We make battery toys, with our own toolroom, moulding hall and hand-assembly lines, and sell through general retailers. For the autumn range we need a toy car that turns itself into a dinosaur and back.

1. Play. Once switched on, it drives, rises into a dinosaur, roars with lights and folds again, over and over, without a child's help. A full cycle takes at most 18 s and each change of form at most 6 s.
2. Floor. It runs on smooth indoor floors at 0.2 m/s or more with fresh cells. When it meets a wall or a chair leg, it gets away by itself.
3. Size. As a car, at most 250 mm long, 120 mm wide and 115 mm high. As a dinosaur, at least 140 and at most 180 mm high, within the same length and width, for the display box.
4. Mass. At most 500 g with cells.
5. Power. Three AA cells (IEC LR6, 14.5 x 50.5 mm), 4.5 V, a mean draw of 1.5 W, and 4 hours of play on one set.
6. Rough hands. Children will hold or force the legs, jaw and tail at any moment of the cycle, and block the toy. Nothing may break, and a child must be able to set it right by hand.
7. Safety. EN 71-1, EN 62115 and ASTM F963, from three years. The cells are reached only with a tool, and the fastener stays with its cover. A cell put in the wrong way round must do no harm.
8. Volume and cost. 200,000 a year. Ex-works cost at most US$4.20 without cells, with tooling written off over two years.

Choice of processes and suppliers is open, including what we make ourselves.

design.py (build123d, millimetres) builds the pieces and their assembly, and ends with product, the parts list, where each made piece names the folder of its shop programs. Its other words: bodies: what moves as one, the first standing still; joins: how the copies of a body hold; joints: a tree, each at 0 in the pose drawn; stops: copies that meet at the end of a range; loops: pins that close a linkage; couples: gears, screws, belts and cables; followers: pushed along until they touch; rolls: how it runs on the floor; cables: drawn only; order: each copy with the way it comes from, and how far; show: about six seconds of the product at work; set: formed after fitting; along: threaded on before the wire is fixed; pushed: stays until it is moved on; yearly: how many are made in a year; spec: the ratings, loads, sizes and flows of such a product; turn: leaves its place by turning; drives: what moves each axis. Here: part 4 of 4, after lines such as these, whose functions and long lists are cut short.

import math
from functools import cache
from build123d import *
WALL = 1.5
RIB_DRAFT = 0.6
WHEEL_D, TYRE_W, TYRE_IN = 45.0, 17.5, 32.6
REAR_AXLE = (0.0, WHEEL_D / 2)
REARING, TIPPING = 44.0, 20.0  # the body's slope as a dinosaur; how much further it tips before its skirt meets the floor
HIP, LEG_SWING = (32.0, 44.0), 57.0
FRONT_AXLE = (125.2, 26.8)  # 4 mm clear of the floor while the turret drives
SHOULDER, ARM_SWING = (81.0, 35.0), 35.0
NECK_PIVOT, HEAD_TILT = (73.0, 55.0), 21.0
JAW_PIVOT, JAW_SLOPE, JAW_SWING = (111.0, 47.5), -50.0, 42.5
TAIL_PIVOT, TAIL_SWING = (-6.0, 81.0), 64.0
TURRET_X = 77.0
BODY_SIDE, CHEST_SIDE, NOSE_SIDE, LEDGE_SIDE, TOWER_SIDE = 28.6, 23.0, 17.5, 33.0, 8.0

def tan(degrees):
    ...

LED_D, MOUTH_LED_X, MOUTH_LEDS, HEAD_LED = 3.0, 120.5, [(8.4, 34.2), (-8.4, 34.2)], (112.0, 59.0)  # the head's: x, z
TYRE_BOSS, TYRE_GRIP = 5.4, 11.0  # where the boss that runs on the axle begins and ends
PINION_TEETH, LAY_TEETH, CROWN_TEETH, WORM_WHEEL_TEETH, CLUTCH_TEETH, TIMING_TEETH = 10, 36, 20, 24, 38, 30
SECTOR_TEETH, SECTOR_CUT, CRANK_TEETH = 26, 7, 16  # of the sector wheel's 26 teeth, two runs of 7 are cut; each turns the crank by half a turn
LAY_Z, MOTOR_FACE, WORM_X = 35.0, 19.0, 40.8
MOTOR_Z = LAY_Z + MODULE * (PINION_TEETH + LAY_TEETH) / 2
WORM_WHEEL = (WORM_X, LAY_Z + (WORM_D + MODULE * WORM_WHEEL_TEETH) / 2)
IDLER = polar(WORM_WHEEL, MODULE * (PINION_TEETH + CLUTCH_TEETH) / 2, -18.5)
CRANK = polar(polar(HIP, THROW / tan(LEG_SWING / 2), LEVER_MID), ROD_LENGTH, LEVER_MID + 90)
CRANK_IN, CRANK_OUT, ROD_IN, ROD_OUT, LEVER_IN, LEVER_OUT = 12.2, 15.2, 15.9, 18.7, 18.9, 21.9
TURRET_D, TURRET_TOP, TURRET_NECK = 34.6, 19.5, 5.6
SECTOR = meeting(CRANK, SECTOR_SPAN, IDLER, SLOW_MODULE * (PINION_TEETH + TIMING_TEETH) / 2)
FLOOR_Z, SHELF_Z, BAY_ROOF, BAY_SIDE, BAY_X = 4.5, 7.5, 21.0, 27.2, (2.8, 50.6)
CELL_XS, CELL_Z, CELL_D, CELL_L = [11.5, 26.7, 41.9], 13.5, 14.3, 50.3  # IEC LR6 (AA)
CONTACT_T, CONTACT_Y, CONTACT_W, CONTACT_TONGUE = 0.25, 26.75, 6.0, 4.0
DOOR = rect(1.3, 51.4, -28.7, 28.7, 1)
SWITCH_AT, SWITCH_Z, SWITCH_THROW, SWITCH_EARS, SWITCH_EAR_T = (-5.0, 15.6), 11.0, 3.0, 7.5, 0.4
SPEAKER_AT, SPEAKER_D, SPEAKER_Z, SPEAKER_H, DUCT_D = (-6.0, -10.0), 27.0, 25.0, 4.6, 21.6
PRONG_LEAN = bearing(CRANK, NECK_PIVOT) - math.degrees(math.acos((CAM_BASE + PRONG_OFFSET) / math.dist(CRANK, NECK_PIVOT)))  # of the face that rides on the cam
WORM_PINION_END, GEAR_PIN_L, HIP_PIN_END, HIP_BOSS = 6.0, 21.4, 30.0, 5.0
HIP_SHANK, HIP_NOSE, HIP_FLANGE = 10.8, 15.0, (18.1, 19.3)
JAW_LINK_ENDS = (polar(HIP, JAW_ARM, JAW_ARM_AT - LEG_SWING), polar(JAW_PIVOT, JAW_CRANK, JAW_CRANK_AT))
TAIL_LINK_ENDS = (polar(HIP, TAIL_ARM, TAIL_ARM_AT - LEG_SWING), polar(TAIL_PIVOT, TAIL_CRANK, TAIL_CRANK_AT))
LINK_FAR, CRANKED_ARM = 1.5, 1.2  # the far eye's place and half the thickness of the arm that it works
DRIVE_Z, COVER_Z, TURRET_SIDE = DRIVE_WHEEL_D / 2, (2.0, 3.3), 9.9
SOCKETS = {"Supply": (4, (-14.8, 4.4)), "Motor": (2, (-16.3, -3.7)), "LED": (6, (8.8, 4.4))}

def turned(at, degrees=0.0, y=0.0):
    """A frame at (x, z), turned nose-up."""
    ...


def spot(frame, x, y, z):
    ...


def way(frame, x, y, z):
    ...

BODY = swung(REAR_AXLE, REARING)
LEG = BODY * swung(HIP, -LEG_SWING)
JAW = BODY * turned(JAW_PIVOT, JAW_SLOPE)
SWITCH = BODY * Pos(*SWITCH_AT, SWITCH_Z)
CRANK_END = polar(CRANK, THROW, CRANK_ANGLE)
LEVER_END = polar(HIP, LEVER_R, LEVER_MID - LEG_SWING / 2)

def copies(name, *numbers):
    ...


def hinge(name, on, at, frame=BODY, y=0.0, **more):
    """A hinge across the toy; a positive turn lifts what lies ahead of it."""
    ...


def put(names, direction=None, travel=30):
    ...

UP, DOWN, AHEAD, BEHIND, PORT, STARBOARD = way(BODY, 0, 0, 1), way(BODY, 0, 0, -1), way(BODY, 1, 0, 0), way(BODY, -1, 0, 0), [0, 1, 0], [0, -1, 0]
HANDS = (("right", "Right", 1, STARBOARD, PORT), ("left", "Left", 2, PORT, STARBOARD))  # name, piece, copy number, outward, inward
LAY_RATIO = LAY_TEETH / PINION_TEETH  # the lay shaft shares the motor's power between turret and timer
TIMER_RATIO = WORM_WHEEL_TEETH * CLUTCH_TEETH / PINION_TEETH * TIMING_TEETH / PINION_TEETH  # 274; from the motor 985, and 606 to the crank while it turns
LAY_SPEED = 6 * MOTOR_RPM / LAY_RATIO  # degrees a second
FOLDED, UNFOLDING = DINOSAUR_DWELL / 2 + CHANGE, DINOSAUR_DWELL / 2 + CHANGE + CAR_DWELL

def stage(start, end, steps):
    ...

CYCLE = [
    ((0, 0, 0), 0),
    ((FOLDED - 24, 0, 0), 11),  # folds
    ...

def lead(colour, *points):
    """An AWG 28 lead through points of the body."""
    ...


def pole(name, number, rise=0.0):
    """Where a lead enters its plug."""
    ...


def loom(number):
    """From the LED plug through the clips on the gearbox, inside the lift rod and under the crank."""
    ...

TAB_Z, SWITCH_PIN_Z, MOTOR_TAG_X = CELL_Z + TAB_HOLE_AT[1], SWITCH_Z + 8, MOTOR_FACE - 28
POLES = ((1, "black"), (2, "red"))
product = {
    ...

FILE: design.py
    "joints": [
        {**hinge("rearing", "rear axle", REAR_AXLE, range=[-REARING, TIPPING], holds_by="load", after={"lay shaft": round(-(FOLDED + UNFOLDING) / 2 * TIMER_RATIO)}), "moves": "body"},
        hinge("crank", "body", CRANK),
        hinge("timer", "body", SECTOR),
        hinge("idler", "body", IDLER),
        hinge("worm wheel", "body", WORM_WHEEL),
        hinge("lay shaft", "body", (WORM_X, LAY_Z), axis=AHEAD),
        hinge("motor", "body", (MOTOR_FACE, MOTOR_Z), axis=AHEAD),
        hinge("turret shaft", "body", (TURRET_X, TURRET_TOP), axis=UP),
        # A differential. The turret's neck runs in the gearbox; its angle is counted from its shaft, which is what turns the axle
        hinge("turret", "turret shaft", (TURRET_X, TURRET_TOP), axis=UP),
        hinge("drive axle", "turret", (TURRET_X, DRIVE_Z)),
        *[joint for side, _, _, outward, _ in HANDS for joint in (
            hinge(f"{side} leg", "body", HIP, y=outward[1] * (HIP_NOSE + HIP_PIN_END) / 2, range=[0, LEG_SWING]),
            hinge(f"{side} rod", "crank", CRANK_END, y=outward[1] * (ROD_IN + ROD_OUT) / 2),
            hinge(f"{side} front wheel", f"{side} leg", FRONT_AXLE, LEG, outward[1] * (TYRE_IN + TYRE_GRIP - 3)),
            hinge(f"{side} rear wheel", "rear axle", REAR_AXLE, y=outward[1] * (TYRE_IN + TYRE_GRIP - 3)),
            hinge(f"{side} arm", "body", SHOULDER, y=outward[1] * CHEST_SIDE, range=[0, ARM_SWING]))],
        hinge("head", "body", NECK_PIVOT, range=[0, HEAD_TILT]),
        hinge("jaw", "body", JAW_PIVOT, range=[0, JAW_SWING]),
        hinge("jaw link", "right leg", JAW_LINK_ENDS[0], y=-CRANK_IN - 1.5),
        hinge("tail", "body", TAIL_PIVOT, range=[-TAIL_SWING, 0]),
        hinge("tail link", "left leg", TAIL_LINK_ENDS[0], y=CRANK_IN + 1.5),
        {"name": "switch", "type": "slide", "on": "body", "moves": "switch", "at": spot(SWITCH, 0, SWITCH_THROW / 2, 1), "axis": STARBOARD, "range": [0, SWITCH_THROW]},
    ],
    "stops": [
        *[{"joint": "switch", "at": at, "between": ["Switch lever-1", "Switch-1"]} for at in (0, SWITCH_THROW)],
        *[{"joint": f"{side} arm", "at": at, "between": [f"{hand} arm-1", f"{hand} body-1"]} for side, hand, *_ in HANDS for at in (0, ARM_SWING)],
    ],
    "loops": [
        *[{"between": [f"{side} rod", f"{side} leg"], "at": spot(BODY, LEVER_END[0], outward[1] * (LEVER_IN + LEVER_OUT) / 2, LEVER_END[1]), "axis": STARBOARD} for side, _, _, outward, _ in HANDS],
        {"between": ["jaw link", "jaw"], "at": spot(BODY, JAW_LINK_ENDS[1][0], -LINK_FAR - 1, JAW_LINK_ENDS[1][1]), "axis": STARBOARD},
        {"between": ["tail link", "tail"], "at": spot(BODY, TAIL_LINK_ENDS[1][0], LINK_FAR + 1, TAIL_LINK_ENDS[1][1]), "axis": STARBOARD},
    ],
    "couples": [
        {"follows": "motor", "drive": "lay shaft", "ratio": -LAY_RATIO, "between": ["Pinion-1", "Lay gear-1"]},
        {"follows": "worm wheel", "drive": "lay shaft", "ratio": -1 / WORM_WHEEL_TEETH, "between": ["Worm wheel-1", "Worm-1"]},
        {"follows": "idler", "drive": "worm wheel", "ratio": -PINION_TEETH / CLUTCH_TEETH, "between": ["Clutch wheel-1", "Worm wheel-1"]},
        {"follows": "timer", "drive": "idler", "ratio": -PINION_TEETH / TIMING_TEETH, "between": ["Timing gear-1", "Idler-1"]},
        {"follows": "turret shaft", "drive": "lay shaft", "ratio": -PINION_TEETH / CROWN_TEETH, "between": ["Crown gear-1", "Pinion-2"]},
        {"follows": "drive axle", "drive": "turret", "ratio": PINION_TEETH / CROWN_TEETH, "between": ["Crown gear-2", "Pinion-3"]},
    ],
    "followers": [
        {"joint": "crank", "between": ["Crank shaft-1", "Sector wheel-1"], "pushed": True},  # turned by the runs of teeth, and locked by the rim between them
        # The head rides on the cam, and between its nods rests on the neck's feet
        {"joint": "head", "between": ["Neck-1", "Crank-2"], "toward": -1},
        *[{"joint": f"{side} arm", "between": [f"{hand} arm-1", f"{hand} inner fender-1"], "toward": -1} for side, hand, *_ in HANDS],
    ],
    "drives": [{"joint": "lay shaft", "by": ["Motor-1", "Motor shaft-1"], "rated": 0.0026, "peak": 0.0052, "speed": round(LAY_SPEED)}],  # the motor's 0.8 and 1.6 mN m, less a tenth in its gears
    # As a car it stands on the rear wheels and the turret, which drives it; the front wheels carry it only when it rears
    "rolls": {"along": [1, 0, 0], "wheels": [["right rear wheel", "Tyre-1"], ["left rear wheel", "Tyre-2"], ["right front wheel", "Tyre-3"], ["left front wheel", "Tyre-4"]]},
    # One rail: 3 AA cells, 4.5 V, 0.4 A running, through the slide switch, which is the only stop, to the board and its 0.75 A resettable fuse.
    # The motor hangs on that rail at the 2-pole plug; behind a diode, the sound chip drives the three flashing LEDs (10 mA each, 6-pole plug) and, through a MOSFET,
    # the speaker (90 mA), which shares the supply's 4-pole plug. There are no sensors, and no lead crosses a joint.
    "cables": [
        lead("red", (CELL_XS[0], CONTACT_Y, TAB_Z), (9, 24.6, 24.2), (3, 23.4, 25.2), (-2, 20, 25.2), (-4.6, 16.4, 23), (*SWITCH_AT, SWITCH_PIN_Z)),
        lead("red", (SWITCH_AT[0], SWITCH_AT[1] + SWITCH_THROW, SWITCH_PIN_Z), (-6.4, 18.4, 23), (-12, 17.6, 25.4), (-14.6, 18, 30), (-13.6, 19.6, 36), pole("Supply", 2, 2.4), pole("Supply", 2)),
        lead("black", (CELL_XS[2], -CONTACT_Y, TAB_Z), (38, -24.4, 23.4), (20, -21, 23.2), (13, -8, 23.2), (11, 8, 23.4), (2, 12, 25.2), (-11, 16, 25.2), (-15.6, 17.4, 29), (-14.8, 20, 35.6), pole("Supply", 1, 2), pole("Supply", 1)),
        *[lead("white", (x, SPEAKER_AT[1] + 7.6, SPEAKER_Z + 2.8), (x, 3, 31), (x, 10, 35), (x + 1, 18, 38.4), pole("Supply", number, 2.6), pole("Supply", number)) for number, x in ((3, -6.6), (4, -5.4))],
        lead("black", pole("Motor", 1), pole("Motor", 1, 3), (-11.4, 11, 43), (-11.6, 8.5, 45.6), (MOTOR_TAG_X, 7.5, MOTOR_Z)),
        lead("red", pole("Motor", 2), pole("Motor", 2, 3), (-10.4, 10, 39), (-12, -4, 39.6), (-12, -7.5, 45), (MOTOR_TAG_X, -7.5, MOTOR_Z)),
        *[lead(colour, *loom(first + pin), (89, 11 + side + pin, 28 + pin - side), (93, 6 * side + pin + 3, 29.4 + pin), (101, 8 * side + pin - 1, 29), (110, y + side * pin, 29 + pin), (MOUTH_LED_X - 5, y, z + 2.5 * (pin - 1.5)))
          for first, side, (y, z) in ((2, 1, MOUTH_LEDS[0]), (0, -1, MOUTH_LEDS[1])) for pin, colour in POLES],
        *[lead(colour, *loom(4 + pin), (89, 14.4, 29 + pin), (95, 11 + pin, 36), (101, 9 + pin, 43.6), (104.4, 7 + pin, 50.6), (108.4, 4.6 + pin, 53), (HEAD_LED[0], 2.5 * (1.5 - pin), HEAD_LED[1] - 4)) for pin, colour in POLES],
    ],
    # Before the gearbox is closed, its teeth, journals and clutch and the turret's neck take 0.5 g of silicone grease; so do the hips and rod eyes as they go on.
    "order": [
        {"group": "turret", "steps": [
            put("Turret-1"), {"group": "upright", "steps": [put("Turret shaft-1"), put("Pinion-3", DOWN, 8)]}, put("@upright", DOWN, 35), put("Crown gear-1", UP, 8),
            {"group": "axle", "steps": [put("Drive axle-1"), put("Crown gear-2", STARBOARD, 15), put("Drive wheel-1", STARBOARD, 8), put("Drive tyre-1", STARBOARD, 8), put("Slip wheel-1", PORT, 8)]},
            put("@axle", DOWN, 20), put("Turret cover-1", DOWN, 12), put("Turret screw-1", DOWN, 12)]},
        {"group": "lay shaft", "steps": [put("Lay shaft-1"), put("Worm-1", BEHIND, 32), put("Lay gear-1", BEHIND, 12), put("Pinion-2", AHEAD, 20)]},
        {"group": "motor", "steps": [put(["Motor-1", "Motor shaft-1"]), put("Pinion-1", AHEAD, 10)]},
        {"group": "clutch", "steps": [put("Idler-1"), put("Clutch wheel-1", STARBOARD, 20), put("Clutch spring-1", STARBOARD, 15), put("Clutch cap-1", STARBOARD, 8), put("Clutch screw-1", STARBOARD, 12)]},
        {"group": "throat", "steps": [put("Throat-1"), put(copies("LED", 1, 2), BEHIND)]},
        {"group": "jaw drive", "steps": [put("Jaw shaft-1"), put("Jaw ring-1", STARBOARD), put("Jaw lever-1", STARBOARD, 32), put("Jaw link-1", STARBOARD), put("Flanged screw-5", STARBOARD), put("@throat", AHEAD)]},
        {"group": "works", "steps": [
            put("Right gearbox-1"), put("Hip pin-1", PORT, 45), put("Crank-1", STARBOARD, 10), put("Crank shaft-1", PORT), put("Crank screw-1", STARBOARD, 10), put("Sector wheel-1", PORT),
            {"group": "train", "steps": [put("@lay shaft"), put("@motor", UP, 12), put("@turret", DOWN, 12)]}, put("@train", PORT, 40), put("Gear pin-1", PORT), put("Worm wheel-1", PORT), put("@clutch", PORT), put("Timing gear-1", PORT),
            put("Left gearbox-1", PORT, 35), put(copies("Gearbox screw", 1, 2, 3), PORT), put("Crank-2", PORT, 10), put("Crank screw-2", PORT, 10),
            *[step for (_, hand, k, outward, _), link in zip(HANDS, ("@jaw drive", "Tail link-1")) for step in (
                put(link, outward, 45), put(f"Lift rod-{k}", outward, 8), put(f"Flanged screw-{k}", outward, 8), put(f"Hip shaft-{k}", outward, 20), put(f"Hip spring-{k}", outward),
                put(f"{hand} hip lever-1", outward, 35), put(f"Flanged screw-{k + 2}", outward, 8))]]},
        *[{"group": f"{side} side", "steps": [put(f"{hand} body-1"), put(f"{hand} arm-1", outward, 15), put(f"Arm screw-{k}", inward)]} for side, hand, k, outward, inward in HANDS],
        {"group": "tail lever", "steps": [put("Tail lever-1"), put("Tail ring-1", STARBOARD, 5), put("Tail ring-2", PORT, 5)]},
        {"group": "open body", "steps": [put("@right side"), put("@tail lever", PORT), put("Rear lens-1", PORT, 40), put("@works", PORT, 50), put("Flanged screw-6", PORT, 10), put("LED-3", PORT, 10)]},
        {"group": "head", "steps": [
            put("Skull-1"), put("Skull window-1", DOWN, 50), put("Neck-1", DOWN, 40), put(copies("Head screw", 1, 2), DOWN, 40), put("Upper teeth-1", DOWN), put(copies("Head screw", 3, 4), DOWN, 25)]},
        *[{"group": f"{side} leg", "steps": [
            put(f"{hand} leg-1"), put(f"{hand} side window-1", inward, 12),
            {"group": f"{side} wheel", "steps": [put(f"{hand} inner fender-1"), put(f"Tyre-{k + 2}", outward, 15), put(f"Stub axle-{k}", outward, 20), put(f"Hub-{k + 2}", outward, 10)]},
            put(f"@{side} wheel", inward), put(copies("Fender screw", 2 * k - 1, 2 * k), inward, 15), put(f"{hand} knee blade-1", outward, 10)]} for side, hand, k, outward, inward in HANDS],
        *[{"group": name, "steps": [put(f"{name}"), put(f"Cell spring-{k}", toward, 8)]} for name, k, toward in (("Bridge contact-1", 1, PORT), ("Bridge contact-2", 2, STARBOARD), ("Terminal contact-2", 3, PORT))],
        {"group": "board", "steps": [put("Board-1"), put([f"{name} socket-1" for name in SOCKETS], UP, 8)]},
        put("Chassis-1"), *[put(name, DOWN, 25) for name in ("Terminal contact-1", "@Terminal contact-2", "@Bridge contact-1", "@Bridge contact-2")],
        put("Door nut-1", UP, 20), put("Switch knob-1", UP), put(["Switch-1", "Switch lever-1"], UP), put("Speaker-1", UP, 10), put("@board", UP, 10), put("Board screw-1", UP, 10), put("Supply plug-1", UP, 8),
        # The body stands on the chassis with its left side open while the plugs go in and the leads are pressed into their clips; the toy can be tried before it is closed.
        put("@open body", UP, 40), put(copies("Chassis screw", 1, 3, 5), DOWN), put(["Motor plug-1", "LED plug-1"], UP, 6),
        put("@left side", way(BODY, 0, 1, tan(RIB_DRAFT)), 50), put(copies("Body screw", 1, 2, 3), PORT, 45), put(copies("Chassis screw", 2, 4, 6), DOWN),
        {"put": ["Jaw-1"], "path": [way(JAW, 0, 0, 18), way(JAW, 50, 0, 0)]},
        put("@head", way(BODY * turned((0, 0), PRONG_LEAN + 90), 1, 0, 0), 50), put("Neck pin-1", PORT, 45),
        put("Rear body-1", UP), put(copies("Deck screw", 1, 2, 3, 4), UP, 15), put("Tail-1", UP, 20), put("Tail pin-1", PORT, 50), {"put": ["Spoiler-1"], "path": [way(BODY, 0, 0, 4), way(BODY, -45, 0, 0)]},
        put("Tyre-1", STARBOARD, 15), put("Tyre-2", PORT, 15), put("Rear axle-1", STARBOARD, 100), {"put": ["Axle clip-1"], "path": [way(BODY, -4, 0, 0), [0, 12, 0]]},
        *[step for side, hand, k, outward, _ in HANDS for step in (
            put(f"Hub-{k}", outward, 10), put(f"@{side} leg", outward), put(f"Hip screw-{k}", outward, 12), put(f"{hand} thigh lens-1", outward, 8))],
        put(copies("Cell", 1, 2, 3), DOWN, 20), put("Door retainer-1", DOWN, 12),
        {"put": ["Battery door-1"], "turn": {"at": spot(BODY, DOOR[1][0], 0, FLOOR_Z + WALL), "axis": STARBOARD, "angle": 12}, "path": [way(BODY, -4, 0, -0.8), way(BODY, 0, 0, -10)]},
        put("Door screw-1", DOWN, 12),
    ],
    "show": [{"light": True, "seconds": 0.3}, *[step for (start, _), (end, steps) in zip(CYCLE, CYCLE[1:]) for step in stage(start, end, steps)]],
    "spec": {
        "grams": 400,
        "size": [220, 100, 162], "volts": 4.5, "watts": 1.5, "run_hours": 4,
        "work": [{"drive": "lay shaft", "by": "motor", "out": "timer", "newtons": round(150 * SECTOR_TEETH / CRANK_TEETH), "rated": 2.6}],  # 150 N mm at the crank
    },
}
